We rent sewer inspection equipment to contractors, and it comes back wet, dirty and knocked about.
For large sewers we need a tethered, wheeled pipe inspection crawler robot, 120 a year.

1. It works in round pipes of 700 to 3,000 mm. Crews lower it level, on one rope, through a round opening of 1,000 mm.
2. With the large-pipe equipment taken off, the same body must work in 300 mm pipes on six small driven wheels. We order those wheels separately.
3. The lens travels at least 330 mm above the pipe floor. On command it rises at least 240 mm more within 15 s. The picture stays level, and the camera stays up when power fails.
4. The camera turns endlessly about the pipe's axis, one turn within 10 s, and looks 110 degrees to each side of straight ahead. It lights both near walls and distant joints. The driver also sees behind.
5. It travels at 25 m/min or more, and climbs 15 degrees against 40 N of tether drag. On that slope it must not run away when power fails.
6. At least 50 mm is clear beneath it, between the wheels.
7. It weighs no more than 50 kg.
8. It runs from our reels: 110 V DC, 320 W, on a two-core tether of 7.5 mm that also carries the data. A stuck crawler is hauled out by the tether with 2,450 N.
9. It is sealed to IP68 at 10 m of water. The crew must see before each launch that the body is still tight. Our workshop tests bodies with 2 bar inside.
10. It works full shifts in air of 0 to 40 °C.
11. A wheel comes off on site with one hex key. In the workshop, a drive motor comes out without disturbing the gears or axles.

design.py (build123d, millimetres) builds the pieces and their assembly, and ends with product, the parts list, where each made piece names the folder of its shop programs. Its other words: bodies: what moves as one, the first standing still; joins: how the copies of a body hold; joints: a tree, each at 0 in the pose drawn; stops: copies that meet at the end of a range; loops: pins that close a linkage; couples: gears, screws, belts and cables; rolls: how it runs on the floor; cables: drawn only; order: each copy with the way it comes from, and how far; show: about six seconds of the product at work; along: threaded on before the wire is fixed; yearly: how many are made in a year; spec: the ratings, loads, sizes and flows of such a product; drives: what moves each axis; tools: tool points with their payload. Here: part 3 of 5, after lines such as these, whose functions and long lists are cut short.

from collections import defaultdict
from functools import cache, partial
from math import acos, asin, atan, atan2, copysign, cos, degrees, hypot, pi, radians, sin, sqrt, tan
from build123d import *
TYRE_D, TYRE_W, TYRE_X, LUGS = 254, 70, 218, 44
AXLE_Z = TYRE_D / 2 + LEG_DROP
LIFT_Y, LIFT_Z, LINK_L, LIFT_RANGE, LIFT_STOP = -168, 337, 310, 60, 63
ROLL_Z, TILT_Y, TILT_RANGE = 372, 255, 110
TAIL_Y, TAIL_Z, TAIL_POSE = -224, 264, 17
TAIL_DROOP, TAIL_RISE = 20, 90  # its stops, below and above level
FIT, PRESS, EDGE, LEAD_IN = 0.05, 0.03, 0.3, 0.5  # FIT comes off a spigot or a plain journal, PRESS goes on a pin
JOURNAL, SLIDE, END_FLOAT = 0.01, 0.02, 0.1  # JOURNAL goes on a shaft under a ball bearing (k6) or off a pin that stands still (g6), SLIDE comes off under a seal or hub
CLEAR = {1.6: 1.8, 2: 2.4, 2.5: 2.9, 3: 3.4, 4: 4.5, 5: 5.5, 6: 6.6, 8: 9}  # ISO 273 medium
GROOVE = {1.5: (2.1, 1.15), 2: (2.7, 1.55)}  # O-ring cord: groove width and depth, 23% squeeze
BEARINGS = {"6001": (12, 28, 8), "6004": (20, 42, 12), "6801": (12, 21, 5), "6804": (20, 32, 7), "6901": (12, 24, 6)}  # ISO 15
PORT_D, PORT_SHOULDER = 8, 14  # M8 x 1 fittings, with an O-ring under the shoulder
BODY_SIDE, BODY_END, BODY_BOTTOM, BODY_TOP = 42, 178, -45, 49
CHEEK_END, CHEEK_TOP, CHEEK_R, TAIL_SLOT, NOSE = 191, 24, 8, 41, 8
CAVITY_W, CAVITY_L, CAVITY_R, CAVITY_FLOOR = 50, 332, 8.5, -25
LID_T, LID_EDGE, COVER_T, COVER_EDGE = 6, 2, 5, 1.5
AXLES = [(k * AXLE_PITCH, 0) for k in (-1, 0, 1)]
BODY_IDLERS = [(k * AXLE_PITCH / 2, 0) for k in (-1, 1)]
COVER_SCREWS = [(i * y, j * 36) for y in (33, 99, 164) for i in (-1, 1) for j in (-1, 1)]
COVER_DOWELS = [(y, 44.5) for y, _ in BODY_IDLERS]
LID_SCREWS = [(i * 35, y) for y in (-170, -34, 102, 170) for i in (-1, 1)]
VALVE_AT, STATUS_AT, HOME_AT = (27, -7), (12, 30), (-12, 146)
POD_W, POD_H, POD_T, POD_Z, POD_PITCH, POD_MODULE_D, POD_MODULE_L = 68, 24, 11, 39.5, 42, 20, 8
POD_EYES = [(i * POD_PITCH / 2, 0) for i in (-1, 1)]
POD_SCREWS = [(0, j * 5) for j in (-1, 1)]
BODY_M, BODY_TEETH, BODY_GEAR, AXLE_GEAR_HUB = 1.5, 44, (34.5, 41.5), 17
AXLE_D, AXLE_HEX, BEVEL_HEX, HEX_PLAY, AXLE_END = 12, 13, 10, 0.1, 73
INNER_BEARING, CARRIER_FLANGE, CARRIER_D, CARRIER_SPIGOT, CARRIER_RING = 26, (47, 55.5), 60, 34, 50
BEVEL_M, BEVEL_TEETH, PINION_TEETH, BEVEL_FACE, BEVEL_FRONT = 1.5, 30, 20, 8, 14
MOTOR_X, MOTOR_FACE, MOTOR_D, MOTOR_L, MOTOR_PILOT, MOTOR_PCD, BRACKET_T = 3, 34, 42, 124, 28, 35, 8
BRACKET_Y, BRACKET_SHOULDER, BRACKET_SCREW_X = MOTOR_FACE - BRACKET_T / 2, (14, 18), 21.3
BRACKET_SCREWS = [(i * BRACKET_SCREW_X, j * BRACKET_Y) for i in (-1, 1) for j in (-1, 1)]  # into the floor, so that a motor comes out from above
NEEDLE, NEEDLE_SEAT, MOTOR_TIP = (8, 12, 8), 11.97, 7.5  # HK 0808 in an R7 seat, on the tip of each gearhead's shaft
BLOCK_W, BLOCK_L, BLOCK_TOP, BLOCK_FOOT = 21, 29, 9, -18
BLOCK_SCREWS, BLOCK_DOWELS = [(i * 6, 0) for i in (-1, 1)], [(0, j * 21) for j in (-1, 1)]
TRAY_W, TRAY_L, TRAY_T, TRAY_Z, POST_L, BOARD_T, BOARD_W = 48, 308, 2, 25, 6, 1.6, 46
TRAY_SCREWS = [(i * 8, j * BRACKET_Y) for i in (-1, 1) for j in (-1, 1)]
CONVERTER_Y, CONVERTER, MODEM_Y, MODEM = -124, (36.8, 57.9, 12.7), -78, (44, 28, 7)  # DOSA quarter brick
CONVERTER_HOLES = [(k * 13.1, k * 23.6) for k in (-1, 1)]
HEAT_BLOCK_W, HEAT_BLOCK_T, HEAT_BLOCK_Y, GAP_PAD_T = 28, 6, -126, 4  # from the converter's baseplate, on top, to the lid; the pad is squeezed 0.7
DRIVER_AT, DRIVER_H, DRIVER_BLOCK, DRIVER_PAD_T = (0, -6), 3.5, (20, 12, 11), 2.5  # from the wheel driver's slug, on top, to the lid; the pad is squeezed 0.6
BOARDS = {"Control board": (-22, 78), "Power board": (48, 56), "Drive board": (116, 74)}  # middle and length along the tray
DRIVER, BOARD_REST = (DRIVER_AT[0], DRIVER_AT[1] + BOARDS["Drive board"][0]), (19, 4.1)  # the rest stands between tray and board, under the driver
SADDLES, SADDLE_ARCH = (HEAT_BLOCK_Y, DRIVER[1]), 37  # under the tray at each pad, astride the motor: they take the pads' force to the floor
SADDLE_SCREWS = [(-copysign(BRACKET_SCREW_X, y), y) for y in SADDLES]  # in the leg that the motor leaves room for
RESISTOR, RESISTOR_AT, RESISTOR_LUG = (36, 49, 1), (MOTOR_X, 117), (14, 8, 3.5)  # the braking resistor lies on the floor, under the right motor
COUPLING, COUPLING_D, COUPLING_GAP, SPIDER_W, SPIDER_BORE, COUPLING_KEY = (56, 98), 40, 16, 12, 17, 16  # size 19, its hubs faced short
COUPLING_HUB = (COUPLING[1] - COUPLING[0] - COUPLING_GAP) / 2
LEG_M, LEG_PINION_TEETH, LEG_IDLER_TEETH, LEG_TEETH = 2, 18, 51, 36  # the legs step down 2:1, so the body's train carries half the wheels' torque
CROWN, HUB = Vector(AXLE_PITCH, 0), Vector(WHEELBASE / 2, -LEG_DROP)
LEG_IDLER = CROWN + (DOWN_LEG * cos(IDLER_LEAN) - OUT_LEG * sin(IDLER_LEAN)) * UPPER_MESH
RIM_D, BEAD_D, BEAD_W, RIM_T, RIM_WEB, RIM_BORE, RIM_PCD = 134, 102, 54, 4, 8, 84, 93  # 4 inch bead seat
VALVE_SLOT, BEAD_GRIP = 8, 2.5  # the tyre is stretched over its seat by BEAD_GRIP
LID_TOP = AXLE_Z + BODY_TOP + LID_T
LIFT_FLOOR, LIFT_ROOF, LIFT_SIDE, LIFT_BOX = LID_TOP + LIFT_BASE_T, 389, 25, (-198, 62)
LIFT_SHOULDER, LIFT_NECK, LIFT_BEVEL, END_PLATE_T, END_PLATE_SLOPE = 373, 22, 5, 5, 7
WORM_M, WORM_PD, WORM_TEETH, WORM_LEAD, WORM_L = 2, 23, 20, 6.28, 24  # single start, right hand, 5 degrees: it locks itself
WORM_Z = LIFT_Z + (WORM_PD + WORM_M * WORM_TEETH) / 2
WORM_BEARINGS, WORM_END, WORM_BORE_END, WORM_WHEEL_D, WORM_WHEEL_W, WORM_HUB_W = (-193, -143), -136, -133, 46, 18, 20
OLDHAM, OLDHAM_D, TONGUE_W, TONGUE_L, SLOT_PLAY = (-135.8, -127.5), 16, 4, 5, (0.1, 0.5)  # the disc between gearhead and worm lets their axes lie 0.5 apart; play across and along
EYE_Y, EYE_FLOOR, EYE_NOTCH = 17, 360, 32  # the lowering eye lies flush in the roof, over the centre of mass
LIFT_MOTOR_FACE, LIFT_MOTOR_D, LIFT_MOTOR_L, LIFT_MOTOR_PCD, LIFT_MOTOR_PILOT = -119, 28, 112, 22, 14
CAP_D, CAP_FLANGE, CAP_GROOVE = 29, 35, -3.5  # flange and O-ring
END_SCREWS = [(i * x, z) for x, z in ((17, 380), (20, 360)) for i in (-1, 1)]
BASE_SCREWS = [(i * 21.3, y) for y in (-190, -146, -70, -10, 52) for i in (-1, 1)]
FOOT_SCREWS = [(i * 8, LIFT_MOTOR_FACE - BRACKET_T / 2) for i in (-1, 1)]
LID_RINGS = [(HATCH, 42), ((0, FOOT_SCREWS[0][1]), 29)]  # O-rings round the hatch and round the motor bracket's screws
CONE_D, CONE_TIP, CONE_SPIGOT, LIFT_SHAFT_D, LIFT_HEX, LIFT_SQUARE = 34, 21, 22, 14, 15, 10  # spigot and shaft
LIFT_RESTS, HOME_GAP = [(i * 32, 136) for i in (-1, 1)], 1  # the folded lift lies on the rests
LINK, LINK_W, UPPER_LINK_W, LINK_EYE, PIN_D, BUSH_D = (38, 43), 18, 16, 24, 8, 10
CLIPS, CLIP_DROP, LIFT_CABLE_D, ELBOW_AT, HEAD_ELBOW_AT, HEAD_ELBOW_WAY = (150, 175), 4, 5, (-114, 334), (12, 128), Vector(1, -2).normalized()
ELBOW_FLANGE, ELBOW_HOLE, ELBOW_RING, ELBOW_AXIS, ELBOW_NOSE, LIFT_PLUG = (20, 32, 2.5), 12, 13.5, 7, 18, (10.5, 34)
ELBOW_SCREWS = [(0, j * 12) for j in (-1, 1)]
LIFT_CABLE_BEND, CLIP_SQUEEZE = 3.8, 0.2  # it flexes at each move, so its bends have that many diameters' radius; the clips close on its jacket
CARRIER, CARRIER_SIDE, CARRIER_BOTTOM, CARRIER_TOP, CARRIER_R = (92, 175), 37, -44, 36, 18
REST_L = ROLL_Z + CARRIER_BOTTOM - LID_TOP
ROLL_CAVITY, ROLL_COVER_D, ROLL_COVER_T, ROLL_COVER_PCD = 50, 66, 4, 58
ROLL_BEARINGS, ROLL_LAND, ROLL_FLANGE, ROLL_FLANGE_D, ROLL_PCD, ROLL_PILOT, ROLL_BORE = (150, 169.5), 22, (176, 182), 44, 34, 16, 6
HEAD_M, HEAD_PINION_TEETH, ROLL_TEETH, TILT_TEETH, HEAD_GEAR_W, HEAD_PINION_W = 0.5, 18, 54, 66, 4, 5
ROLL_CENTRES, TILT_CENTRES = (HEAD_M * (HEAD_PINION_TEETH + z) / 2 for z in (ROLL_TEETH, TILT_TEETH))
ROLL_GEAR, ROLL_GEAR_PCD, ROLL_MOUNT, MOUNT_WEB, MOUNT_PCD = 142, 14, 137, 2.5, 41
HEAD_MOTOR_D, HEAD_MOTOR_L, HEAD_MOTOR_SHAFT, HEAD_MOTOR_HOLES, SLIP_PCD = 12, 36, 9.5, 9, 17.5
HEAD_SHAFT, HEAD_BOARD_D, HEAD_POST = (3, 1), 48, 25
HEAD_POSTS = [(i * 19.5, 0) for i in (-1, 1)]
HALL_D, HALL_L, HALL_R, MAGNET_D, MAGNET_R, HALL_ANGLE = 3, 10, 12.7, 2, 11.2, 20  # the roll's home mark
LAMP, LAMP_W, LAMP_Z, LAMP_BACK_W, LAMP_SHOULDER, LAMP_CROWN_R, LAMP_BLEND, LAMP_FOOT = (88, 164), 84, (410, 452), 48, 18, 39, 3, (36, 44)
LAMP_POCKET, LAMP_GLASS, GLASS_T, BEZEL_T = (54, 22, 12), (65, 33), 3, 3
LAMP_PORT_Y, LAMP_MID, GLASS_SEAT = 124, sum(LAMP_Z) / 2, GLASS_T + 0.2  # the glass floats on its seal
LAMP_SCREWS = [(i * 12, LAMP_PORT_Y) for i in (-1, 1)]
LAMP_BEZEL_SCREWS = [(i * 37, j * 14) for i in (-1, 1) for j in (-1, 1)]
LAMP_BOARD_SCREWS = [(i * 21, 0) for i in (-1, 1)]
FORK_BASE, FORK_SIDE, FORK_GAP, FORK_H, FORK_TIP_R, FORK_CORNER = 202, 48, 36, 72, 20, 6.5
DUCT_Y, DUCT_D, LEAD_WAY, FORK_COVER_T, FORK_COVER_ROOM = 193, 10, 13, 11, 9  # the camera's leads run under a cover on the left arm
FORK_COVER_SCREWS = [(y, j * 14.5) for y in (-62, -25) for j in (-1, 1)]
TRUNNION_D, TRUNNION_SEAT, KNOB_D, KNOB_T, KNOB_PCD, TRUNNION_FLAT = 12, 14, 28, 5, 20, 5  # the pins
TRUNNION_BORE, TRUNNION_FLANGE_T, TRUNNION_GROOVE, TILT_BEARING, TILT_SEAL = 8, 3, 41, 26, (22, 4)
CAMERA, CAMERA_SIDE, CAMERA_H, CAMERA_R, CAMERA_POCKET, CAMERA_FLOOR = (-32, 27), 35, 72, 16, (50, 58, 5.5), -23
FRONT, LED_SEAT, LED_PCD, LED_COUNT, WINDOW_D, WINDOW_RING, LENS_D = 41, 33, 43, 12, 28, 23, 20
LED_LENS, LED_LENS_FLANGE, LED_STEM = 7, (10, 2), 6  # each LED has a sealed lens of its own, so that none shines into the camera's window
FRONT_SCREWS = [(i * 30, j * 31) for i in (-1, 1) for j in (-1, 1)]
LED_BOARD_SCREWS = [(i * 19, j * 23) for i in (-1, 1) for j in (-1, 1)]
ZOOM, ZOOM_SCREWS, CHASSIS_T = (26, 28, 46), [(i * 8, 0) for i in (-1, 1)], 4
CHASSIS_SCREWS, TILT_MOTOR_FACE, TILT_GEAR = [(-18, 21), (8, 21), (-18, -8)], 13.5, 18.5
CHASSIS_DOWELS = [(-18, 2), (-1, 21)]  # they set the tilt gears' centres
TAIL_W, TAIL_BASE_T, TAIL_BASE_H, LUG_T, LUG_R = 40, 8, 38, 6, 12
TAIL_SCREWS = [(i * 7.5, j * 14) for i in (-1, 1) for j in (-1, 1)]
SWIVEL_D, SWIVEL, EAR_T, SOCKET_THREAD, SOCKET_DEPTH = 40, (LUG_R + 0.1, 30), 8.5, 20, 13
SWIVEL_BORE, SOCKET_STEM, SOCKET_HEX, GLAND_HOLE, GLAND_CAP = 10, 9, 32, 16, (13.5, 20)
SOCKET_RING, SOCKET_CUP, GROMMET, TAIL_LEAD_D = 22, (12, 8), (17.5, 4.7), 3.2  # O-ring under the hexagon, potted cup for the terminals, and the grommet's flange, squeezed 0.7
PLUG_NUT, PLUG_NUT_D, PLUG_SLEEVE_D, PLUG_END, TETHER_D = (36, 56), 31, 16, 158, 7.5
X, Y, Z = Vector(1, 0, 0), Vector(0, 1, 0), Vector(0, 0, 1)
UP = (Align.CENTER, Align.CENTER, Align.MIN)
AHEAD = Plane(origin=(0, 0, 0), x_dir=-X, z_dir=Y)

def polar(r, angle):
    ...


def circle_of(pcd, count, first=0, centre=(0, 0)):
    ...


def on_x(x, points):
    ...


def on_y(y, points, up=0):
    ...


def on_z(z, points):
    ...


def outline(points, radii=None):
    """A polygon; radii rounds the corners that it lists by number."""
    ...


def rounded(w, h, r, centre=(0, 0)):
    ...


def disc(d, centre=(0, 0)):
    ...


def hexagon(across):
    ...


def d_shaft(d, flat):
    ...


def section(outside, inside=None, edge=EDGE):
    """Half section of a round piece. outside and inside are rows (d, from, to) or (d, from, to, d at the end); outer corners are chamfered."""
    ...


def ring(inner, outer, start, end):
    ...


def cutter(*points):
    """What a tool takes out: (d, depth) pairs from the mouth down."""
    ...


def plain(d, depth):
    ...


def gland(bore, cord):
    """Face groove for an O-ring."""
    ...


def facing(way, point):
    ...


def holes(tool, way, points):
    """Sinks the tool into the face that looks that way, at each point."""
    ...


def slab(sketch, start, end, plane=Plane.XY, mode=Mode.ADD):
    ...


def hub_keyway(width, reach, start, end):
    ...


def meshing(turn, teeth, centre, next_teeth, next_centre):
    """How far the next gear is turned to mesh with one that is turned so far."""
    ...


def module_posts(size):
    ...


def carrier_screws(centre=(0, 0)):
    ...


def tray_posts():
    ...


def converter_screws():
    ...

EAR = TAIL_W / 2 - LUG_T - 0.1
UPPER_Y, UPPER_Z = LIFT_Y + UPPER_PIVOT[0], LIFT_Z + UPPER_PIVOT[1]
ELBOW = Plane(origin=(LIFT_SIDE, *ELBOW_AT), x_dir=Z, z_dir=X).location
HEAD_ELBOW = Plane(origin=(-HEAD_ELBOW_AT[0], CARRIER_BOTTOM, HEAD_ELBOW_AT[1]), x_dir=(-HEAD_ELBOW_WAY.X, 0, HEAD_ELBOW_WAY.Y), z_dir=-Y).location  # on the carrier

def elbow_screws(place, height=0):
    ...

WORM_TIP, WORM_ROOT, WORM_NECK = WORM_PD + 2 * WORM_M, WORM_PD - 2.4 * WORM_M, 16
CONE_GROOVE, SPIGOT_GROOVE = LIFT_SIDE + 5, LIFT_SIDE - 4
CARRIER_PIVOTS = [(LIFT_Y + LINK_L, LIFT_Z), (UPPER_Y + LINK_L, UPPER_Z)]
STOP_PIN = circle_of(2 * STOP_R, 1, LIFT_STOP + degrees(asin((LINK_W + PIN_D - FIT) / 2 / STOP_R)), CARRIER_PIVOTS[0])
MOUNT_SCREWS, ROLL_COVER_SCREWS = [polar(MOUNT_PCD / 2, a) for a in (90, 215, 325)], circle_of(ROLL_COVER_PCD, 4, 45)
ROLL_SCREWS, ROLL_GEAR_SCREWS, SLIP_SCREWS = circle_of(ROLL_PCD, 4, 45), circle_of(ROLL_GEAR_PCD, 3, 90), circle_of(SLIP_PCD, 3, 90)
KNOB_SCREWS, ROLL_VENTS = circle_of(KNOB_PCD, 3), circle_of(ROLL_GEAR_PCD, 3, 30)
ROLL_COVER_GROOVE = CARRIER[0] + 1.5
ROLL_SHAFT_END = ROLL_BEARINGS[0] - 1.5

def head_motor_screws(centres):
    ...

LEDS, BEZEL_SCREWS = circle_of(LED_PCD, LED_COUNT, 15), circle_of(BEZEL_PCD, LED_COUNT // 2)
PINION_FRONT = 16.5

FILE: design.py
def worm_gap(station):
    """Section through a gap of the worm wheel, as the worm's thread sweeps it out, at that station from the wheel's middle."""
    centres, rolling, tip = WORM_Z - LIFT_Z, WORM_LEAD * WORM_TEETH / (2 * pi), WORM_TIP / 2 + 0.2 * WORM_M
    root, rim = centres - sqrt(tip**2 - station**2), WORM_WHEEL_D / 2 + 0.3

    def edge(radius, side):
        reach, angles = sqrt(radius**2 - root**2), []
        for along in (reach * k / 100 for k in range(-100, 101)):
            depth = centres - sqrt(radius**2 - along**2)
            half = WORM_LEAD / 4 + 0.02 - (hypot(station, depth) - WORM_PD / 2) * tan(radians(20))
            thread_at = WORM_LEAD * atan2(station, depth) / (2 * pi) + side * half
            angles.append(side * (asin(along / radius) + (thread_at - along) / rolling))
        return Vector(*polar(radius, degrees(side * max(angles))), station)

    low, high = ([edge(root + (rim - root) * k / 5, side) for k in range(6)] for side in (-1, 1))
    flanks = [Edge.make_spline(points, parameters=list(range(6))) for points in (low, high[::-1])]
    return Wire([flanks[0], Edge.make_line(low[-1], high[-1]), flanks[1], Edge.make_line(high[0], low[0])])


def make_worm_wheel():
    """Throated, with a tooth on +x."""
    centres, stations = WORM_Z - LIFT_Z, [k * (WORM_WHEEL_W + 0.4) / 6 for k in range(-3, 4)]
    with BuildPart() as wheel:
        Cylinder(WORM_WHEEL_D / 2, WORM_WHEEL_W)
        Torus(centres, WORM_PD / 2 - WORM_M, mode=Mode.SUBTRACT)
        with PolarLocations(0, WORM_TEETH, start_angle=180 / WORM_TEETH):
            add(Solid.make_loft([worm_gap(s) for s in stations]), mode=Mode.SUBTRACT)
        Cylinder(12, WORM_HUB_W)
        slab(hexagon(LIFT_HEX), -WORM_HUB_W / 2, WORM_HUB_W / 2, mode=Mode.SUBTRACT)
    return wheel.part


def gearmotor(rows, shaft_d, d, depth, points):
    """The case of a gearmotor, behind its face at z = 0."""
    with BuildPart() as case:
        revolve(section(rows), Axis.Z)
        holes(plain(shaft_d + 0.1, rows[-1][2] + 6), Z, [(0, 0, rows[-1][2])])
        holes(plain(d, depth), Z, on_z(0, points))
    return case.part


def make_drive_motor():
    return gearmotor([(30, -MOTOR_L, 9 - MOTOR_L), (36, 9 - MOTOR_L, -52), (MOTOR_D, -52, 0), (MOTOR_PILOT - FIT, 0, 2)], 10, 4, 8, circle_of(MOTOR_PCD, 4, 45))


def make_drive_motor_shaft():
    with BuildPart() as shaft:
        slab(disc(10), -5.9, 2.5)
        slab(d_shaft(10 - FIT, 4 - FIT / 2), 2.5, MOTOR_FACE - PINION_FRONT - 0.5)
        revolve(section([(NEEDLE[0] - SLIDE, MOTOR_FACE - PINION_FRONT - 0.5, MOTOR_FACE - MOTOR_TIP)]), Axis.Z)
    return shaft.part


def make_lift_motor():
    return gearmotor([(24, -LIFT_MOTOR_L, 10 - LIFT_MOTOR_L), (LIFT_MOTOR_D - 0.4, 10 - LIFT_MOTOR_L, -50), (LIFT_MOTOR_D, -50, 0), (LIFT_MOTOR_PILOT - FIT, 0, 2)], 8, 3, 6, circle_of(LIFT_MOTOR_PCD, 4, 45))


def make_lift_motor_shaft():
    with BuildPart() as shaft:
        slab(disc(8), -5.9, BRACKET_T)
        slab(disc(8) & rounded(10, TONGUE_W, 0.1), BRACKET_T, LIFT_MOTOR_FACE - OLDHAM[1] + TONGUE_L)
    return shaft.part


def make_head_motor():
    return gearmotor([(HEAD_MOTOR_D - 1, -HEAD_MOTOR_L, 6 - HEAD_MOTOR_L), (HEAD_MOTOR_D, 6 - HEAD_MOTOR_L, 0), (4 - FIT, 0, 0.8)], 3, 1.6, 3.5, head_motor_screws(0))


def make_head_motor_shaft():
    with BuildPart() as shaft:
        slab(disc(HEAD_SHAFT[0] - FIT), -5.9, HEAD_MOTOR_SHAFT - HEAD_PINION_W)
        slab(d_shaft(HEAD_SHAFT[0] - FIT, HEAD_SHAFT[1] - FIT / 2), HEAD_MOTOR_SHAFT - HEAD_PINION_W, HEAD_MOTOR_SHAFT)
    return shaft.part


def sector(radius, middle, angle):
    return outline([(0, 0), *[polar(2 * radius, middle + k * angle / 2) for k in (-1, 1)]]) & disc(2 * radius)


SPIDER_PIP = (COUPLING_GAP - SPIDER_W) / 2

def make_coupling_hub():
    with BuildPart() as hub:
        revolve(section([(COUPLING_D, 0, COUPLING_HUB)], [(AXLE_D, 0, COUPLING_HUB)], LEAD_IN), Axis.Z)
        for k in range(3):
            slab(sector(COUPLING_D / 2 - LEAD_IN, 30 + 120 * k, 40) - disc(SPIDER_BORE + 5), COUPLING_HUB, COUPLING_HUB + SPIDER_PIP + SPIDER_W)
        hub_keyway(4, AXLE_D / 2 + 1.8, 0, COUPLING_HUB)
        holes(plain(4, COUPLING_D / 2), X, [(COUPLING_D / 2, 0, COUPLING_HUB / 2)])
    return hub.part


def make_spider():
    with BuildPart() as spider:
        slab(disc(SPIDER_BORE + 4.8) - disc(SPIDER_BORE), SPIDER_PIP, SPIDER_PIP + SPIDER_W)
        for k in range(6):
            slab(sector(COUPLING_D / 2 - LEAD_IN, 60 * k, 20) - disc(SPIDER_BORE), SPIDER_PIP, SPIDER_PIP + SPIDER_W)
            slab(disc(3, polar(15, 60 * k)), 0, COUPLING_GAP)
    return spider.part


def tyre_section(wall=0):
    crown, side, bead, bore = TYRE_D / 2 - 1.6 * wall, TYRE_W / 2 - wall, BEAD_W / 2 - wall, (BEAD_D - BEAD_GRIP + wall) / 2
    with BuildSketch(Plane.XZ) as sketch:
        with BuildLine():
            Polyline((bore, 0), (bore, bead), (RIM_D / 2 + 0.5, bead), (RIM_D / 2 + 4, bead + 5))
            ThreePointArc((RIM_D / 2 + 4, bead + 5), (93, side), (crown - 13, side - 3))
            ThreePointArc((crown - 13, side - 3), (crown - 7.5, side - 7), (crown - 4, side - 13))
            ThreePointArc((crown - 4, side - 13), (crown - 1, side / 3), (crown, 0))
            mirror(about=Plane.XZ)
        make_face()
    return sketch.sketch


def make_tyre():
    """10 x 3.00-4 with its inner tube and bent valve."""
    crown, side = TYRE_D / 2, TYRE_W / 2
    with BuildPart() as tyre:
        revolve(tyre_section(), Axis.Z)
        revolve(tyre_section(5), Axis.Z, mode=Mode.SUBTRACT)
        for k in (-1, 1):
            revolve(ring(2 * crown - 7, 2 * crown + 2, *sorted((k * 8, k * 10.5))), Axis.Z, mode=Mode.SUBTRACT)
            revolve(ring(2 * 80, 2 * 81.5, *sorted((k * (side - 2), k * (side + 2)))), Axis.Z, mode=Mode.SUBTRACT)
            notch = outline([(crown - 4, k * 13), (crown - 7, k * 25), (crown - 15, k * (side - 5)), (crown - 24, k * side), (crown + 1, k * side), (crown + 1, k * 13)])
            with PolarLocations(0, LUGS, start_angle=k * 90 / LUGS):
                add(Solid.extrude((Plane.XZ.offset(-2.2) * notch).face(), Y * -4.4), mode=Mode.SUBTRACT)
        with PolarLocations(crown, LUGS):
            Box(4, 2, 18, mode=Mode.SUBTRACT)
        add(valve_stem())
    return tyre.part


def valve_stem():
    with BuildPart() as stem:
        with BuildLine():
            FilletPolyline((BEAD_D / 2 + 1, 0, 0), (32, 0, 0), (32, 0, BEAD_W / 2 + RIM_T), radius=8)
        with BuildSketch(Plane.YZ.offset(BEAD_D / 2 + 1)):
            Circle(3.5)
        sweep()
    return stem.part


def make_module(size):
    with BuildPart() as module:
        slab(rounded(*size[:2], 2), 0, size[2])
        for x, y in module_posts(size):
            slab(disc(12, (x, y)), 2, size[2], mode=Mode.SUBTRACT)
        holes(plain(3.2, size[2]), Z, on_z(size[2], module_posts(size)))
    return module.part


def make_converter():
    with BuildPart() as module:
        slab(rounded(*CONVERTER[:2], 2), 0, CONVERTER[2])
        holes(plain(3, 6), -Z, on_z(0, CONVERTER_HOLES))
    return module.part


def make_gap_pad():
    with BuildPart() as pad:
        slab(rounded(HEAT_BLOCK_W, HEAT_BLOCK_W, 3), 0, GAP_PAD_T)
    return pad.part


def make_driver_pad():
    with BuildPart() as pad:
        slab(rounded(*DRIVER_BLOCK[:2], 2), 0, DRIVER_PAD_T)
    return pad.part


def make_bumper():
    with BuildPart() as bumper:
        revolve(section([(BOARD_REST[0], 0, BOARD_REST[1])]), Axis.Z)
    return bumper.part


def make_braking_resistor():
    """Its leads leave the potted lug toward +y."""
    w, length, thickness = RESISTOR
    with BuildPart() as resistor:
        slab(rounded(w, length, 2), 0, thickness)
        slab(rounded(*RESISTOR_LUG[:2], 1, (0, (length - RESISTOR_LUG[1]) / 2)), thickness, RESISTOR_LUG[2])
        holes(plain(3.2, thickness), Z, [(0, 0, thickness)])
    return resistor.part


def make_pod_module(lens):
    with BuildPart() as module:
        revolve(section([(4.8, POD_MODULE_L - POD_T - BODY_END + CAVITY_L / 2, 0), (POD_MODULE_D - FIT, 0, POD_MODULE_L), (POD_MODULE_D + 3, POD_MODULE_L, POD_MODULE_L + 1)]), Axis.Z)
        holes(cutter((POD_MODULE_D - 2, 0), (lens, 1.2), (lens, 1.5)), Z, [(0, 0, POD_MODULE_L + 1)])
    return module.part


def fitting(thread, rows, hexagons=(), bore=0):
    """A part with an M8 x 1 stem, and a groove for an O-ring under its shoulder. hexagons: (across, from, to)."""
    width, depth = GROOVE[1.5]
    with BuildPart() as part:
        revolve(section([(PORT_D, -thread, 0), *rows], [(bore, -thread, rows[-1][2])] if bore else None) - ring(PORT_D, PORT_D + 2 * width, 0, depth), Axis.Z)
        for across, start, end in hexagons:
            slab(hexagon(across) - disc(PORT_D - 1), start, end)
    return part.part


def make_gland():
    """Its long neck brings the cap out past the tail's bracket, where a spanner reaches it."""
    start, end = GLAND_CAP
    return fitting(6, [(PORT_SHOULDER, 0, 2), (10, 2, end - 2), (10, end - 2, end, 7)], [(12, 2, 5), (12, start, end - 2)], 4)


def make_fill_valve():
    with BuildPart() as valve:
        add(fitting(8, [(PORT_SHOULDER, 0, 3)]))
        with Locations(Pos(0, 0, 3) * Rot(0, 0, 35)):
            Box(15, 2, 2, mode=Mode.SUBTRACT)
    return valve.part


def make_status_lamp():
    return fitting(10, [(PORT_SHOULDER, 0, 2.5), (8, 2.5, 4.5, 5)])


def make_home_sensor():
    return fitting(LID_T, [(PORT_SHOULDER, 0, 2), (8, 2, REST_L - HOME_GAP)], [(12, 2, 5)])


def make_elbow():
    """Right-angle bulkhead socket on a flange; its nose points along +x."""
    width, length, thickness = ELBOW_FLANGE
    with BuildPart() as elbow:
        slab(rounded(width, length, width / 2 - 0.5), 0, thickness)
        revolve(section([(ELBOW_HOLE - 0.2, -4, 0), (ELBOW_HOLE, 0, ELBOW_AXIS + 5)]), Axis.Z)
        slab(disc(PORT_D, (0, ELBOW_AXIS)), 0, ELBOW_NOSE, Plane.YZ)
        holes(gland(ELBOW_RING, 1.5), -Z, [(0, 0, 0)])
        holes(plain(CLEAR[3], thickness), Z, on_z(thickness, ELBOW_SCREWS))
    return elbow.part


def make_lift_plug():
    """Moulded on each end of the lift cable; z runs out from the socket's stem."""
    start, end = LIFT_PLUG
    with BuildPart() as plug:
        revolve(section([(11, start, start + 10), (9, start + 10, end - 6), (9, end - 6, end, LIFT_CABLE_D + 1)]), Axis.Z)
        holes(plain(PORT_D, ELBOW_NOSE - start), -Z, [(0, 0, start)])
    return plug.part


def make_eye_bolt():
    with BuildPart() as eye:
        revolve(section([(6, -11, 0), (18, 0, 5, 12)]), Axis.Z)
        with Locations((0, 0, 15)):
            Torus(11, 3, rotation=(90, 0, 0))
    return eye.part


def make_cable_clip():
    """P-clip; its screw is at the origin."""
    centre = (2 * CLIP_DROP, LIFT_CABLE_D / 2 + 1)
    with BuildPart() as clip:
        slab(outline([(-4, 0), (centre[0], 0), (centre[0], 1), (-4, 1)]) + disc(LIFT_CABLE_D + 2.02, (centre[0], centre[1] + 0.02)) - disc(LIFT_CABLE_D - CLIP_SQUEEZE, (centre[0], centre[1] + 0.02)), -4, 4, Plane.YZ)
        holes(plain(3.2, 1), Z, [(0, 0, 1)])
    return clip.part


def make_tether_socket():
    start, (nut, end) = SWIVEL[1], PLUG_NUT
    with BuildPart() as socket:
        revolve(section([(SOCKET_THREAD, start - SOCKET_STEM, start), (24, start, nut + 12)]), Axis.Z)
        slab(hexagon(SOCKET_HEX), start, nut - 1)
        holes(plain(16, 9), Z, [(0, 0, nut + 12)])
        holes(gland(SOCKET_RING, 1.5), -Z, [(0, 0, start)])
        holes(plain(*SOCKET_CUP), -Z, [(0, 0, start - SOCKET_STEM)])
    return socket.part


def make_tether_plug():
    start, end = PLUG_NUT
    with BuildPart() as plug:
        revolve(section([(PLUG_NUT_D, start, end - 3), (PLUG_NUT_D, end - 3, end, PLUG_NUT_D - 4), (24, end, end + 12), (24, end + 12, end + 26, PLUG_SLEEVE_D + 2), (PLUG_SLEEVE_D + 2, end + 26, end + 34),
                         (PLUG_SLEEVE_D, end + 34, PLUG_END, PLUG_SLEEVE_D - 2)], edge=LEAD_IN), Axis.Z)
        revolve(ring(16 - FIT, 24, start, start + 12), Axis.Z, mode=Mode.SUBTRACT)
        slab(disc(16), start, start + 3.2, mode=Mode.SUBTRACT)
        holes(plain(TETHER_D + 0.2, 20), Z, [(0, 0, PLUG_END)])
        with Locations((0, 0, start + 3)), PolarLocations(PLUG_NUT_D / 2 + 0.7, 18):
            Cylinder(1.5, 12, align=UP, mode=Mode.SUBTRACT)
    return plug.part


def make_slip_ring():
    """Capsule; its flange lies on z = 0, its body behind."""
    with BuildPart() as capsule:
        revolve(section([(12.5, -20, -2), (22, -2, 0), (8 - FIT, 0, 2)]), Axis.Z)
        holes(plain(ROLL_BORE + 0.1, 8), Z, [(0, 0, 2)])
        holes(plain(2.2, 2), Z, on_z(0, SLIP_SCREWS))
    return capsule.part


def make_slip_ring_rotor():
    with BuildPart() as rotor:
        revolve(section([(ROLL_BORE - FIT, -5.9, ROLL_SHAFT_END - ROLL_MOUNT)]), Axis.Z)
    return rotor.part


def make_zoom_module():
    w, h, length = ZOOM
    with BuildPart() as module:
        slab(rounded(w, h, 2), 0, length - 2)
        revolve(section([(LENS_D, length - 2, length + 9)]), Axis.Z)
        holes(cutter((LENS_D - 3, 0), (10, 1.5)), Z, [(0, 0, length + 9)])
        holes(plain(3, 6), -Z, on_z(0, ZOOM_SCREWS))
    return module.part


def make_window():
    with BuildPart() as glass:
        slab(disc(WINDOW_D), 0, GLASS_T)
    return glass.part


def make_led_lens():
    """The top of its flange lies on z = 0."""
    flange, thickness = LED_LENS_FLANGE
    with BuildPart() as lens:
        revolve(section([(LED_STEM - FIT, LED_SEAT + 2.5 - FRONT, -thickness), (flange - 0.1, -thickness, 0), (LED_LENS - 0.1, 0, BEZEL_T)], edge=0), Axis.Z)
    return lens.part


def make_lamp_window():
    with BuildPart() as glass:
        slab(rounded(*LAMP_GLASS, 8), 0, GLASS_T)
    return glass.part


# ---------------------------------------------------------------- where the copies go, and in what order

places, bodies, joins, joints, couples, hardware = defaultdict(list), defaultdict(list, frame=[]), [], [], [], {}


def copy(name, place, body="frame"):
    places[name].append(place)
    bodies[body].append(f"{name}-{len(places[name])}")
    return bodies[body][-1]


def toward(frame, way):
    return (frame * Pos(way)).position - frame.position


def xyz(point):
    return [round(v, 3) for v in Vector(point)]


class Steps(list):
    """The steps of one assembly; frame is the place that its pieces, ways and points are given in."""

    def __init__(self, frame=Location(), body="frame"):
        self.frame, self.body = frame, body

    def put(self, copies, way=None, travel=30, **more):
        step = {"put": [copies] if isinstance(copies, str) else copies, **more}
        if "path" in more:
            step["path"] = [xyz(toward(self.frame, move)) for move in more["path"]]
        elif way is not None:
            step |= {"from": xyz(toward(self.frame, way)), "travel": travel}
        self.append(step)
        return copies

    def new(self, name, place=Location(), body=None):
        return copy(name, self.frame * place, body or self.body)

    def fit(self, name, place=Location(), way=None, travel=30, body=None, **more):
        return self.put(self.new(name, place, body), way, travel, **more)

    def group(self, name, steps, way=None, travel=30, **more):
        self.append({"group": name, "steps": steps})
        self.put("@" + name, way, travel, **more)

    def screws(self, kind, d, length, way, points, body=None):
        name = f"{kind} screw M{d}x{length}"
        hardware[name] = {"bought": dict(Cap="ISO4762", Flat="ISO10642", Button="ISO7380", Set="ISO4026")[kind] + f" M{d}x{length}", "finish": "stainless steel", "material": "stainless steel 316"}
        return self.put([self.new(name, facing(way, p), body) for p in points], way, length + d + 1)

    def o_ring(self, bore, cord, way, point, travel=6, body=None):
        """In a face groove whose mouth lies at the point."""
        return self.fit(o_ring(bore, cord), facing(way, Vector(point) - way * (GROOVE[cord][1] - cord / 2)), way, travel, body)

    def bearing(self, size, place, way, travel, inner, outer=None):
        for ring_name in ("inner", "outer"):
            hardware[f"Bearing {size} {ring_name}"] = {"bought": f"BEARING {size}"}
        return self.put([self.new(f"Bearing {size} inner", place, inner), self.new(f"Bearing {size} outer", place, outer)], way, travel)

    def key(self, width, length, place, sunk, body=None):
        """In the keyway on the +x side of a shaft that lies along the place's z."""
        name = f"Key {width}x{length}"
        hardware[name] = {"bought": f"parallel key DIN 6885 A {width}x{width}x{length}", "material": "stainless steel 316", "finish": "stainless steel"}
        return self.fit(name, place * Plane(origin=X * sunk, x_dir=Z, z_dir=X).location, toward(place, X), width + 2, body)

    def dowels(self, d, length, proud, way, points, tight_in):
        """Pressed into the face that looks that way, so that they stand so far proud."""
        name = f"Dowel {d}x{length}"
        hardware[name] = {"bought": f"ISO2338 {d}x{length}", "finish": "stainless steel", "material": "stainless steel 316"}
        for dowel in self.put([self.new(name, facing(way, Vector(p) + way * (proud - length))) for p in points], way, length - proud + 2):
            press(dowel, tight_in)

    def port(self, name, way, point, travel):
        """An M8 x 1 fitting with its O-ring."""
        fitted = Steps(self.frame * facing(way, point), self.body)
        fitted.fit(name)
        fitted.o_ring(PORT_D, 1.5, -Z, (0, 0, 0), 14)
        self.group(f"{name.lower()} {len(places[name])}", fitted, way, travel)

    def elbow(self, place):
        """A socket of the lift cable; the small plugs on its leads pass through its hole."""
        fitted, way = Steps(self.frame * place, self.body), toward(place, Z)
        fitted.fit("Cable elbow")
        fitted.o_ring(ELBOW_RING, 1.5, -Z, (0, 0, 0), 8)
        self.group(f"elbow {len(places['Cable elbow'])}", fitted, way, 8)
        self.screws("Button", 3, 8, way, elbow_screws(place, ELBOW_FLANGE[2]))


def o_ring(bore, cord):
    hardware[f"O-ring {bore}x{cord}"] = {"bought": f"ORING {bore}x{cord}", "material": "rubber NBR"}
    return f"O-ring {bore}x{cord}"


def press(a, b):
    joins.append([a, b, "press"])


def hinge(name, on, place, **more):
    joints.append({"name": name, "type": "hinge", "on": on, "moves": name, "at": xyz(place.position), "axis": xyz(toward(place, Z)), **more})


def geared(follows, drive, ratio, *between):
    couples.append({"follows": follows, "drive": drive, "ratio": ratio, "between": list(between)})


def spot(centre, station=0, turn=0):
    return Pos(*tuple(centre)[:2], station) * Rot(0, 0, turn)


BODY = Pos(0, 0, AXLE_Z)
SIDES = {"right": BODY * Plane.YZ.location, "left": BODY * Rot(0, 0, 180) * Plane.YZ.location}
ROLL = Pos(0, 0, ROLL_Z) * AHEAD.location
TILT = Pos(0, TILT_Y, ROLL_Z)
TAIL = Pos(0, TAIL_Y, TAIL_Z)
SWING, TAIL_STOPS = TAIL * Rot(90 - TAIL_POSE, 0, 0), [-TAIL_DROOP - TAIL_POSE, TAIL_RISE - TAIL_POSE]
FLIP = Rot(180, 0, 0)


def train(side):
    """The gears of one side from the rear wheel to the front wheel: joint, centre and turn."""
    names = ("rear", "front") if side == "right" else ("front", "rear")
    gears = {"middle axle": (AXLES[1], BODY_TEETH, 0)}
    for end, name in zip((-1, 1), names):
        last = gears["middle axle"]
        for part, centre, teeth in (("idler", BODY_IDLERS[1], BODY_TEETH), ("axle", CROWN, BODY_TEETH), ("leg idler", LEG_IDLER, LEG_IDLER_TEETH), ("wheel", HUB, LEG_TEETH)):
            centre = (end * tuple(centre)[0], tuple(centre)[1])
            gears[f"{name} {part}"] = (centre, teeth, meshing(last[2], last[1], last[0], teeth, centre))
            last = (centre, LEG_PINION_TEETH if part == "axle" else teeth, gears[f"{name} {part}"][2])
    return {f"{side} {name}": (centre, turn) for name, (centre, _, turn) in gears.items()}


TRAIN = train("right") | train("left")
ENDS = ("rear", "front")
gear_of, leg_gear_of, tyre_of, motor_of, axle_of, stop_pins = {}, {}, {}, {}, {}, []


def station(joint, at=0):
    centre, turn = TRAIN[joint]
    return spot(centre, at, turn)


def fit_axles(steps, side):
    """Each axle goes in with its gear and both bearings on it."""
    for name in ("rear axle", "middle axle", "front axle"):
        joint = f"{side} {name}"
        unit = Steps(steps.frame * station(joint))
        axle_of[joint] = unit.fit("Middle axle" if name == "middle axle" else "End axle", body=joint)
        gear_of[joint] = unit.fit("Axle gear", way=Z, travel=42, body=joint)
        for start, way in ((INNER_BEARING, -Z), (BODY_SIDE, Z)):
            press(unit.bearing("6001", Pos(0, 0, start), way, 34, joint)[0], axle_of[joint])
        steps.group(joint, unit, Z, 35)
    joint = f"{side} middle axle"
    gear_of[f"{side} bevel"] = steps.fit("Bevel wheel", spot(AXLES[1], MOTOR_X, 180 / BEVEL_TEETH), body=joint, path=[Z * -15.5, Y * 80])
    clip = steps.fit("E-clip", spot(AXLES[1], BEVEL_FRONT - 0.95, -90), Y, 60, joint)
    joins.append([clip, axle_of[joint], "snap"])


def fit_pinion_block(steps):
    unit = Steps(BODY)
    block = unit.fit("Pinion block")
    for k in (1, -1):
        press(unit.fit("Needle bearing", facing(Y * -k, (k * MOTOR_X, k * BLOCK_L / 2, 0)), Y * k, 22), block)
    steps.group("pinion block", unit, Z, 82)
    steps.screws("Cap", 4, 40, Z, on_z(BLOCK_TOP, BLOCK_SCREWS))


def fit_motor(steps, side):
    axis, joint = Plane(origin=(0, 0, MOTOR_X), x_dir=-Z, z_dir=X).location, f"{side} motor"
    face = axis * Pos(0, 0, MOTOR_FACE) * FLIP
    unit = Steps(steps.frame)
    unit.fit("Motor bracket", Plane(origin=(MOTOR_FACE - BRACKET_T, 0, 0), x_dir=-Z, z_dir=X).location)
    motor_of[side] = unit.put([unit.new("Drive motor", face), unit.new("Drive motor shaft", face, joint)], X, 25)
    unit.screws("Flat", 4, 14, -X, on_x(MOTOR_FACE - BRACKET_T, circle_of(MOTOR_PCD, 4, 45, (0, MOTOR_X))))
    gear_of[joint] = unit.fit("Bevel pinion", axis, -X, 20, joint)
    joins.append([gear_of[joint], motor_of[side][1], "glue"])  # the flat drives; retaining compound keeps it on
    steps.group(f"{side} motor unit", unit, path=[X * (BLOCK_L / 2 - MOTOR_TIP + 0.3), Y * 85])
    hinge(joint, "frame", steps.frame * face)


def fit_gears(steps, side, shell):
    for end in ENDS:
        joint, unit = f"{side} {end} idler", Steps(steps.frame)
        press(steps.fit("Body idler pin", station(joint), Z, 20), shell)
        gear_of[joint] = unit.fit("Body idler", station(joint), body=joint)
        press(unit.bearing("6901", station(joint, BODY_GEAR[1] - BEARINGS["6901"][2]), Z, 10, "frame", joint)[1], gear_of[joint])
        steps.group(joint, unit, Z, 15)
        steps.fit("Body idler shim", station(joint, BODY_GEAR[1]), Z, 4)
    cover, axles = Steps(steps.frame), [f"{side} {name} axle" for name in ("rear", "middle", "front")]
    cover.fit("Gear cover", Pos(0, 0, BODY_SIDE))
    for joint in axles:
        centre, unit = TRAIN[joint][0], Steps(steps.frame)
        carrier = unit.fit("Seal carrier", spot(centre))
        press(unit.fit("Lip seal 12x22", spot(centre, CARRIER_FLANGE[1] - 5), -Z, 16), carrier)  # its lip faces the gas inside
        unit.o_ring(CARRIER_RING, 1.5, -Z, (*centre, CARRIER_FLANGE[0]), 8)
        cover.group(f"{joint} carrier", unit, Z, 10)
    cover.screws("Flat", 3, 10, -Z, on_z(BODY_SIDE, [p for axle in AXLES for p in carrier_screws(axle)]))
    steps.dowels(4, 10, 4, Z, on_z(BODY_SIDE, COVER_DOWELS), shell)
    steps.fit("Gear cover seal", Pos(0, 0, BODY_SIDE - GROOVE[2][1] + 1), Z, 35)
    steps.group(f"{side} gear cover", cover, Z, 35)  # here and on the legs, thin fitting sleeves take the lips over the keyways
    steps.screws("Flat", 4, 12, Z, on_z(BODY_SIDE + COVER_T, COVER_SCREWS))
    for joint in axles[::2]:
        fit_coupling_hub(steps, station(joint, COUPLING[0]), joint)
        steps.fit("Coupling spider", station(joint, COUPLING[0] + COUPLING_HUB), Z, 20, joint)


def fit_coupling_hub(steps, place, joint):
    steps.key(4, COUPLING_KEY, place * Pos(0, 0, COUPLING_KEY / 2), AXLE_D / 2 - 2.5, joint)
    steps.fit("Coupling hub", place, toward(place, Z), 20, joint)
    steps.screws("Set", 4, 8, toward(place, X), [(place * Pos(AXLE_D / 2 + 1.5 + 8, 0, COUPLING_HUB / 2)).position], joint)


BOARD_Z = TRAY_Z + POST_L


def electronics():
    tray = Steps(BODY)
    plate = tray.fit("Tray", Pos(0, 0, TRAY_Z))
    for post in tray.put([tray.new("Clinch standoff", Pos(x, y, TRAY_Z)) for x, y in tray_posts()], -Z, 10):
        press(post, plate)
    joins.append([tray.fit("Board rest", spot(DRIVER, TRAY_Z + TRAY_T), Z, 6), plate, "glue"])
    converter = tray.fit("Converter", Pos(0, CONVERTER_Y, TRAY_Z + TRAY_T), Z, 10)
    joins.append([tray.fit("Gap pad", Pos(0, HEAT_BLOCK_Y, TRAY_Z + TRAY_T + CONVERTER[2]), Z, 6), converter, "glue"])
    tray.screws("Button", 3, 6, -Z, on_z(TRAY_Z, converter_screws()))
    return tray


def fit_boards(steps):
    steps.group("tray", electronics(), Z, 40)
    steps.screws("Button", 3, 6, Z, on_z(TRAY_Z + TRAY_T, TRAY_SCREWS))
    steps.fit("Modem", Pos(0, MODEM_Y, BOARD_Z), Z)
    steps.screws("Button", 3, 6, Z, on_z(BOARD_Z + 2, tray_posts()[-2:]))
    for name, (middle, _) in BOARDS.items():
        steps.fit(name, Pos(0, middle, BOARD_Z), Z)
    steps.screws("Button", 3, 6, Z, on_z(BOARD_Z + BOARD_T, tray_posts()[:-2]))


def fit_ends(steps):
    steps.port("Fill valve", -Y, (VALVE_AT[0], -CHEEK_END, VALVE_AT[1]), 12)
    steps.port("Pressure lamp", Y, (STATUS_AT[0], BODY_END + NOSE, STATUS_AT[1]), 14)
    steps.port("Tail gland", -Y, (0, -BODY_END, TAIL_Z - AXLE_Z), 22)
    pod = Steps(BODY * Pos(0, -BODY_END, POD_Z) * Plane.XZ.location)
    case = pod.fit("Rear pod")
    for name, eye in zip(("Rear camera", "Rear lamp"), POD_EYES):
        joins.append([pod.fit(name, spot(eye, POD_T - POD_MODULE_L), Z, 28), case, "glue"])
        pod.o_ring(8, 1.5, -Z, (*eye, 0))
    steps.group("rear pod", pod, -Y, 20)
    steps.screws("Cap", 3, 12, -Y, on_y(4 - BODY_END - POD_T, POD_SCREWS, POD_Z))
    steps.fit("Tail bracket", BODY.inverse() * TAIL, -Y, 25)
    steps.screws("Cap", 5, 14, -Y, on_y(-BODY_END - TAIL_BASE_T, TAIL_SCREWS, TAIL_Z - AXLE_Z))
    tail = Steps(SWING, "tail")
    tail.fit("Tail swivel", way=Z, travel=30)
    tail.fit("Lead grommet", way=Z, travel=22)  # greased
    for k in (1, -1):
        tail.fit("Tail pin", facing(X * k, X * k * EAR), X * k, 18)
    socket = Steps(SWING, "tail")
    case = socket.fit("Tether socket")
    joins.append([socket.fit("Socket potting", Pos(0, 0, SWIVEL[1] - SOCKET_STEM), in_place="poured"), case, "glue"])  # over the terminals and the end of the lead's jacket
    socket.o_ring(SOCKET_RING, 1.5, -Z, (0, 0, SWIVEL[1]), 12)
    tail.group("tether socket", socket, Z, 14)  # its lead goes through grommet and gland, whose cap is then tightened
    steps.extend(tail)
    hinge("tail", "frame", facing(-X, TAIL.position), range=TAIL_STOPS, holds_by="posed")  # the tether holds it up; slack, it falls to its lower stop


def build_body():
    steps = Steps(BODY)
    shell = steps.fit("Shell")
    steps.dowels(4, 10, 5, Z, on_z(CAVITY_FLOOR, BLOCK_DOWELS), shell)

    def both_sides(task, *more):
        for side, frame in SIDES.items():
            task(own := Steps(frame), side, *more)
            steps.extend(own)

    both_sides(fit_axles)
    fit_pinion_block(steps)
    steps.fit("Braking resistor", spot(RESISTOR_AT, CAVITY_FLOOR), Z, 80)  # on heat-conducting paste
    steps.screws("Button", 3, 8, Z, on_z(CAVITY_FLOOR + RESISTOR[2], [RESISTOR_AT]))
    both_sides(fit_motor)
    steps.put([steps.new("Tray saddle", spot((0, y), 0, 180 * (y < 0)) * AHEAD.location) for y in SADDLES], Z, 80)
    steps.screws("Cap", 4, 50, Z, on_z(BRACKET_SHOULDER[1], BRACKET_SCREWS + SADDLE_SCREWS))
    both_sides(fit_gears, shell)
    fit_boards(steps)
    steps.fit("Lid seal", Pos(0, 0, BODY_TOP - GROOVE[2][1] + 1), Z, 6)
    lid = Steps(BODY)
    plate = lid.fit("Lid", Pos(0, 0, BODY_TOP))
    joins.append([lid.fit("Heat block", Pos(0, HEAT_BLOCK_Y, BODY_TOP - HEAT_BLOCK_T), -Z, 6), plate, "glue"])  # both blocks with heat-conducting epoxy
    joins.append([block := lid.fit("Driver heat block", spot(DRIVER, BODY_TOP - DRIVER_BLOCK[2]), -Z, 6), plate, "glue"])
    joins.append([lid.fit("Driver gap pad", spot(DRIVER, BODY_TOP - DRIVER_BLOCK[2] - DRIVER_PAD_T), -Z, 6), block, "glue"])
    lid.port("Home sensor", Z, (*HOME_AT, BODY_TOP + LID_T), 10)
    steps.group("lid", lid, Z, 16)
    steps.screws("Flat", 4, 12, Z, on_z(BODY_TOP + LID_T, LID_SCREWS))
    steps.put([steps.new("Lift rest", spot(p, BODY_TOP + LID_T)) for p in LIFT_RESTS], Z, 10)
    for centre, bore in LID_RINGS:
        steps.o_ring(bore, 1.5, Z, (*centre, BODY_TOP + LID_T))
    fit_ends(steps)
    return steps


LIFT = Pos(0, LIFT_Y, LIFT_Z) * Plane.YZ.location
WORM = Plane(origin=(0, LIFT_Y, WORM_Z), x_dir=-Z, z_dir=Y).location
WORM_TURN = 90


def build_lift_drive():
    steps = Steps()
    housing = steps.fit("Lift housing")
    worm = Steps(WORM, "worm")
    gear_of["worm"] = worm.fit("Worm")
    for start, way in ((WORM_BEARINGS[0], -Z), (WORM_BEARINGS[1] - BEARINGS["6001"][2], Z)):
        press(worm.bearing("6001", Pos(0, 0, start - LIFT_Y), way, 20, "worm", "frame")[0], gear_of["worm"])
    steps.group("worm", worm, -Y, 75)
    cap = Steps(facing(-Y, (0, LIFT_BOX[0], WORM_Z)))
    cap.fit("Worm cap")
    cap.fit(o_ring(25.5, 1.5), Pos(0, 0, CAP_GROOVE + GROOVE[1.5][0] / 2), in_place="opened")
    steps.group("worm cap", cap, -Y, 8)
    steps.fit("End plate", Plane.XZ.offset(-LIFT_BOX[0]).location, -Y, 10)
    steps.screws("Button", 3, 10, -Y, on_y(LIFT_BOX[0] - END_PLATE_T, END_SCREWS))
    shaft_place = LIFT * Rot(0, 0, WORM_TURN)
    gear_of["lift"] = steps.fit("Worm wheel", shaft_place, -Z, 50, "lift")
    steps.fit("Lift shaft", shaft_place, X, 72, "lift")
    for k in (1, -1):
        cone = Steps(facing(X * k, LIFT.position))
        press(cone.fit("Lift cone"), housing)
        for bore, groove in ((LIFT_SHAFT_D - 0.5, CONE_GROOVE), (CONE_SPIGOT - 2.5, SPIGOT_GROOVE)):
            cone.fit(o_ring(bore, 1.5), Pos(0, 0, groove + GROOVE[1.5][0] / 2), in_place="opened")
        steps.group(f"cone {k + 2}", cone, X * k, 38)
        steps.fit("Pivot post", facing(X * k, (k * LIFT_SIDE, UPPER_Y, UPPER_Z)), X * k, 10)
    steps.elbow(ELBOW)
    steps.fit("Lowering eye", Pos(0, EYE_Y, EYE_FLOOR), Z, 42)
    steps.fit("Oldham disc", WORM, body="worm", path=[Y * (TONGUE_L + 1), Z * -65])  # in grease; the gearhead's tongue then slides up into it
    base, face = Steps(), Plane(origin=(0, LIFT_MOTOR_FACE, WORM_Z), x_dir=Z, z_dir=-Y).location
    base.fit("Lift motor bracket", Pos(0, LIFT_MOTOR_FACE - BRACKET_T, WORM_Z) * AHEAD.location)
    motor_of["lift"] = base.put([base.new("Lift motor", face), base.new("Lift motor shaft", face, "worm")], Y, 20)
    base.screws("Flat", 3, 12, -Y, on_y(LIFT_MOTOR_FACE - BRACKET_T, circle_of(LIFT_MOTOR_PCD, 4, 45), WORM_Z))
    base.fit("Lift base", Pos(0, 0, LID_TOP), -Z, 10)
    base.screws("Flat", 4, 12, -Z, on_z(LID_TOP, FOOT_SCREWS))
    steps.fit("Lift seal", Pos(0, 0, LIFT_FLOOR + GROOVE[1.5][1] - 0.75), -Z, 6)
    steps.group("lift motor unit", base, -Z, 72)
    steps.screws("Flat", 3, 10, -Z, on_z(LID_TOP, BASE_SCREWS))
    hinge("lift", "frame", LIFT, range=[0, LIFT_STOP])
    hinge("worm", "frame", WORM)
    geared("worm", "lift", WORM_TEETH, gear_of["worm"], gear_of["lift"])
    return steps

def fit_links(steps):
    """Hangs the carrier, which lies on its rests meanwhile."""
    for k, side in ((1, "right"), (-1, "left")):
        inner, ends = k * (LINK[0] - 1), [(UPPER_Y, UPPER_Z), CARRIER_PIVOTS[1]]
        for name, body, (y, z), pivots in (("Lower link", "lift", (LIFT_Y, LIFT_Z), CARRIER_PIVOTS[:1]), ("Upper link", f"{side} upper link", ends[0], ends)):
            link = Steps(body=body)
            plate = link.fit(name, Pos(min(k * LINK[0], k * LINK[1]), y, z) * Plane.YZ.location)
            for bush in link.put([link.new("Link bush", facing(X * k, p)) for p in on_x(inner, pivots)], X * -k, 10):
                press(bush, plate)
            if name == "Lower link" and k > 0:
                seats = [(LINK[0], y + u, z - CLIP_DROP) for u in CLIPS]
                link.put([link.new("Cable clip", Plane(origin=p, x_dir=-Y, z_dir=-X).location) for p in seats], -X, 10)
                link.screws("Button", 3, 6, -X, [Vector(p) - X for p in seats])
            steps.group(f"{side} {name.lower()}", link, X * k, 15)
        steps.fit("Link washer", facing(X * k, (k * LINK[1], LIFT_Y, LIFT_Z)), X * k, 6, "lift")
        steps.screws("Button", 5, 10, X * k, [(k * (LINK[1] + 1.2), LIFT_Y, LIFT_Z)], "lift")
        steps.fit("Shoulder screw", facing(X * k, (inner, *ends[0])), X * k, 16)
        steps.put([steps.new("Shoulder screw", facing(X * k, p), "carrier") for p in on_x(inner, CARRIER_PIVOTS)], X * k, 16)
        stop_pins.append(steps.fit("Shoulder screw", facing(X * k, (inner, *STOP_PIN[0])), X * k, 16, "carrier"))
        hinge(f"{side} upper link", "frame", facing(X, (k * LINK[0], *ends[0])))
    for place, body in ((ELBOW, "frame"), (ROLL * HEAD_ELBOW, "carrier")):
        steps.fit("Lift plug", place * Pos(0, 0, ELBOW_AXIS) * Plane.YZ.location, toward(place, X), 9, body)
    hinge("carrier", "lift", facing(X, (0, *CARRIER_PIVOTS[0])))


def fit_head_motor(steps, face, way, joint, name, turn):
    motor_of[name] = steps.put([steps.new("Head motor", face), steps.new("Head motor shaft", face * Rot(0, 0, turn), joint)], -way, 14)
    steps.screws("Cap", 1.6, 5, way, [(face * Pos(x, 0, MOUNT_WEB)).position for x, _ in head_motor_screws(0)])
    gear_of[joint] = steps.fit("Head pinion", face * Pos(0, 0, HEAD_MOTOR_SHAFT - HEAD_PINION_W) * Rot(0, 0, turn), way, 10, joint)
    joins.append([gear_of[joint], motor_of[name][1], "glue"])


def build_camera():
    """The camera's shell with its bearings and tilt motor."""
    steps = Steps(TILT, "camera tilt")
    shell = steps.fit("Camera shell")
    steps.dowels(3, 8, 4, Y, on_y(CAMERA_FLOOR, CHASSIS_DOWELS), shell)
    for k in (1, -1):
        press(steps.bearing("6801", facing(X * k, X * k * TILT_BEARING), X * k, 12, "camera roll")[1], shell)
        press(steps.fit("Lip seal 14x22", facing(X * k, X * k * (CAMERA_SIDE - TILT_SEAL[1])), X * k, 6), shell)
    chassis, face = Steps(TILT, "camera tilt"), Pos(TILT_MOTOR_FACE, 0, -TILT_CENTRES) * Plane.YZ.location
    chassis.fit("Camera chassis")
    fit_head_motor(chassis, face, X, "tilt motor", "camera tilt", meshing(0, TILT_TEETH, (0, 0), HEAD_PINION_TEETH, (0, -TILT_CENTRES)))
    chassis.fit("Zoom module", AHEAD.offset(CAMERA_FLOOR + CHASSIS_T).location, Y, 10)
    chassis.screws("Flat", 3, 8, -Y, on_y(CAMERA_FLOOR, ZOOM_SCREWS))
    steps.group("camera chassis", chassis, Y, 60)
    steps.screws("Cap", 3, 8, Y, on_y(CAMERA_FLOOR + CHASSIS_T, CHASSIS_SCREWS))
    return steps, TILT * face


def fit_camera(steps):
    camera, motor = build_camera()
    fork = Steps(TILT, "camera roll")
    fork.group("camera", camera, Y, 70)
    gear_of["camera tilt"] = fork.fit("Tilt gear", Plane.YZ.location, path=[Z * 2, Y * 60])
    right, left = (Plane(origin=(0, 0, 0), x_dir=Y, z_dir=X * k).location for k in (1, -1))
    fork.fit("Drive trunnion", right, X, 38)
    pin = Steps(TILT * left, "camera roll")
    hollow = pin.fit("Cable trunnion")
    press(pin.fit("Lead sleeve", Pos(0, 0, CAMERA_POCKET[0] / 2), Z, 30), hollow)
    pin.fit(o_ring(11.5, 1.5), Pos(0, 0, TRUNNION_GROOVE + GROOVE[1.5][0] / 2), in_place="opened")
    fork.group("cable trunnion", pin, -X, 30)
    for k, flange in ((1, KNOB_T), (-1, TRUNNION_FLANGE_T)):
        fork.screws("Button", 3, flange + 5, X * k, on_x(k * (FORK_SIDE + flange), KNOB_SCREWS))
    fork.screws("Set", 2.5, 5, Y, [(TILT_GEAR - 2.25, TRUNNION_FLAT + 5, 0)])
    cover = Steps(TILT * left * Pos(0, 0, FORK_SIDE), "camera roll")  # once the leads are pushed straight through the trunnion; their plugs' shells are clipped on in the camera
    cover.fit("Fork cover")
    cover.fit("Fork cover seal", Pos(0, 0, GROOVE[1.5][1] - 0.75), -Z, 6)
    fork.group("fork cover", cover, -X, 10)
    fork.screws("Flat", 3, 16, -X, on_x(-FORK_SIDE - FORK_COVER_T, FORK_COVER_SCREWS))
    front = Steps(TILT * AHEAD.location, "camera tilt")
    front.fit("Camera front")
    front.fit("LED board", Pos(0, 0, LED_SEAT - BOARD_T), -Z, 10)  # on heat-conducting paste
    front.screws("Cap", 2, 5, -Z, on_z(LED_SEAT - BOARD_T, LED_BOARD_SCREWS))
    nose = Steps(front.frame, "camera tilt")
    nose.fit("Camera seal", Pos(0, 0, CAMERA[1] - GROOVE[1.5][1] + 0.75), Z, 15)
    nose.group("camera front", front, Z, 15)  # held off on the leads' loops while slip ring, zoom module and tilt motor are plugged into its board
    nose.o_ring(WINDOW_RING, 1.5, Z, (0, 0, FRONT - GLASS_T))
    nose.fit("Camera window", Pos(0, 0, FRONT - GLASS_T), Z, 6)
    nose.put([nose.new(o_ring(LED_STEM, 1.5), spot(led, FRONT - LED_LENS_FLANGE[1] - GROOVE[1.5][1] + 0.75)) for led in LEDS], Z, 6)
    nose.put([nose.new(("Spot lens", "Flood lens")[k % 2], spot(led, FRONT)) for k, led in enumerate(LEDS)], Z, 8)
    nose.fit("Camera bezel", Pos(0, 0, FRONT), Z, 6)
    nose.screws("Button", 3, 8, Z, on_z(FRONT + BEZEL_T, BEZEL_SCREWS))
    nose.screws("Cap", 3, 25, Z, on_z(FRONT + BEZEL_T, FRONT_SCREWS))
    steps.extend(fork + nose)
    hinge("camera tilt", "camera roll", facing(X, TILT.position), range=[-TILT_RANGE, TILT_RANGE])
    hinge("tilt motor", "camera tilt", motor)
    geared("tilt motor", "camera tilt", TILT_TEETH / HEAD_PINION_TEETH, gear_of["tilt motor"], gear_of["camera tilt"])


def build_lamp():
    steps, (w, h, depth) = Steps(Pos(0, 0, LAMP_MID) * AHEAD.location, "carrier"), LAMP_POCKET
    steps.fit("Lamp housing", steps.frame.inverse())
    steps.fit("Lamp board", Pos(0, 0, LAMP[1] - depth), Z, 16)
    steps.screws("Button", 3, 6, Z, on_z(LAMP[1] - depth + BOARD_T, LAMP_BOARD_SCREWS))
    steps.fit("Lamp seal", Pos(0, 0, LAMP[1] - GLASS_T - GROOVE[1.5][1] + 0.75), Z, 8)
    steps.fit("Lamp window", Pos(0, 0, LAMP[1] - GLASS_T), Z, 6)
    steps.fit("Lamp bezel", Pos(0, 0, LAMP[1]), Z, 6)
    steps.screws("Button", 3, 8, Z, on_z(LAMP[1] + BEZEL_T, LAMP_BEZEL_SCREWS))
    steps.o_ring(9, 1.5, -Y, (0, ROLL_Z + CARRIER_TOP - LAMP_MID, LAMP_PORT_Y))
    return steps


def build_head():
    steps, (first, last), width = Steps(ROLL, "carrier"), ROLL_BEARINGS, BEARINGS["6804"][2]
    carrier = steps.fit("Camera carrier")
    press(steps.fit("Lip seal 22x30", Pos(0, 0, CARRIER[1] - 5), -Z, 90), carrier)
    shaft = steps.fit("Roll shaft", way=Z, travel=32, body="camera roll")
    press(steps.bearing("6804", Pos(0, 0, last - width), -Z, 85, "camera roll")[0], shaft)
    steps.fit("Roll spacer", way=-Z, travel=80)
    press(steps.bearing("6804", Pos(0, 0, first), -Z, 75, "camera roll")[0], shaft)
    gear_of["camera roll"] = steps.fit("Roll gear", way=-Z, travel=65, body="camera roll")
    joins.append([steps.fit("Home magnet", spot(polar(MAGNET_R, HALL_ANGLE), ROLL_GEAR), -Z, 55, "camera roll"), gear_of["camera roll"], "glue"])
    steps.screws("Cap", 2.5, 8, -Z, on_z(ROLL_GEAR + 2.7, ROLL_GEAR_SCREWS), "camera roll")
    mount, face = Steps(ROLL, "carrier"), Pos(0, -ROLL_CENTRES, ROLL_MOUNT)
    plate = mount.fit("Roll mount")
    joins.append([mount.fit("Hall switch", spot(polar(HALL_R, HALL_ANGLE), ROLL_GEAR - HOME_GAP - HALL_L), -Z, 8), plate, "glue"])
    fit_head_motor(mount, face, Z, "roll motor", "camera roll", meshing(0, ROLL_TEETH, (0, 0), HEAD_PINION_TEETH, (0, -ROLL_CENTRES)))
    _, rotor = mount.put([mount.new("Slip ring", Pos(0, 0, ROLL_MOUNT)), mount.new("Slip ring rotor", Pos(0, 0, ROLL_MOUNT), "camera roll")], -Z, 14)
    joins.append([rotor, gear_of["camera roll"], "glue"])  # soft silicone, which takes up run-out and peels for a change
    mount.screws("Cap", 2, 4, -Z, on_z(ROLL_MOUNT - 2, SLIP_SCREWS))
    mount.put([mount.new("Board post", facing(-Z, p)) for p in on_z(ROLL_MOUNT, HEAD_POSTS)], -Z, 10)
    steps.group("roll drive", mount, -Z, 65)
    steps.screws("Cap", 3, 18, -Z, on_z(ROLL_MOUNT, MOUNT_SCREWS))
    steps.elbow(HEAD_ELBOW)
    steps.group("lamp", build_lamp(), Y, 10)
    steps.screws("Cap", 4, 30, Y, [(x, CARRIER_TOP + 24, y) for x, y in LAMP_SCREWS])
    steps.fit("Head board", HEAD_BOARD, -Z, 30)  # its sockets face the cover's opening
    steps.screws("Button", 3, 6, -Z, on_z(ROLL_MOUNT - HEAD_POST - BOARD_T, HEAD_POSTS))
    cover = Steps(ROLL, "carrier")
    cover.fit("Roll cover")
    cover.fit(o_ring(47.5, 1.5), Pos(0, 0, ROLL_COVER_GROOVE + GROOVE[1.5][0] / 2), in_place="opened")
    cover.port("Fill valve", -Z, (0, 0, CARRIER[0] - ROLL_COVER_T), 12)
    steps.group("roll cover", cover, -Z, 10)
    steps.screws("Flat", 3, 10, -Z, on_z(CARRIER[0] - ROLL_COVER_T, ROLL_COVER_SCREWS))
    fork = Steps(TILT, "camera roll")
    fork.fit("Fork")
    fork.o_ring(20, 1.5, -Y, Y * (ROLL_FLANGE[1] - TILT_Y))
    steps.group("fork", fork, Z, 10)  # with the slip ring's leads drawn through its duct
    steps.screws("Cap", 4, 16, Z, on_z(ROLL_FLANGE[1] + 10, ROLL_SCREWS), "camera roll")
    hinge("camera roll", "carrier", ROLL * Pos(0, 0, last))
    hinge("roll motor", "carrier", ROLL * face)
    geared("roll motor", "camera roll", -ROLL_TEETH / HEAD_PINION_TEETH, gear_of["roll motor"], gear_of["camera roll"])
    fit_camera(steps)
    return steps


HEAD_BOARD = Pos(0, 0, ROLL_MOUNT - HEAD_POST) * Rot(0, 180, 0)
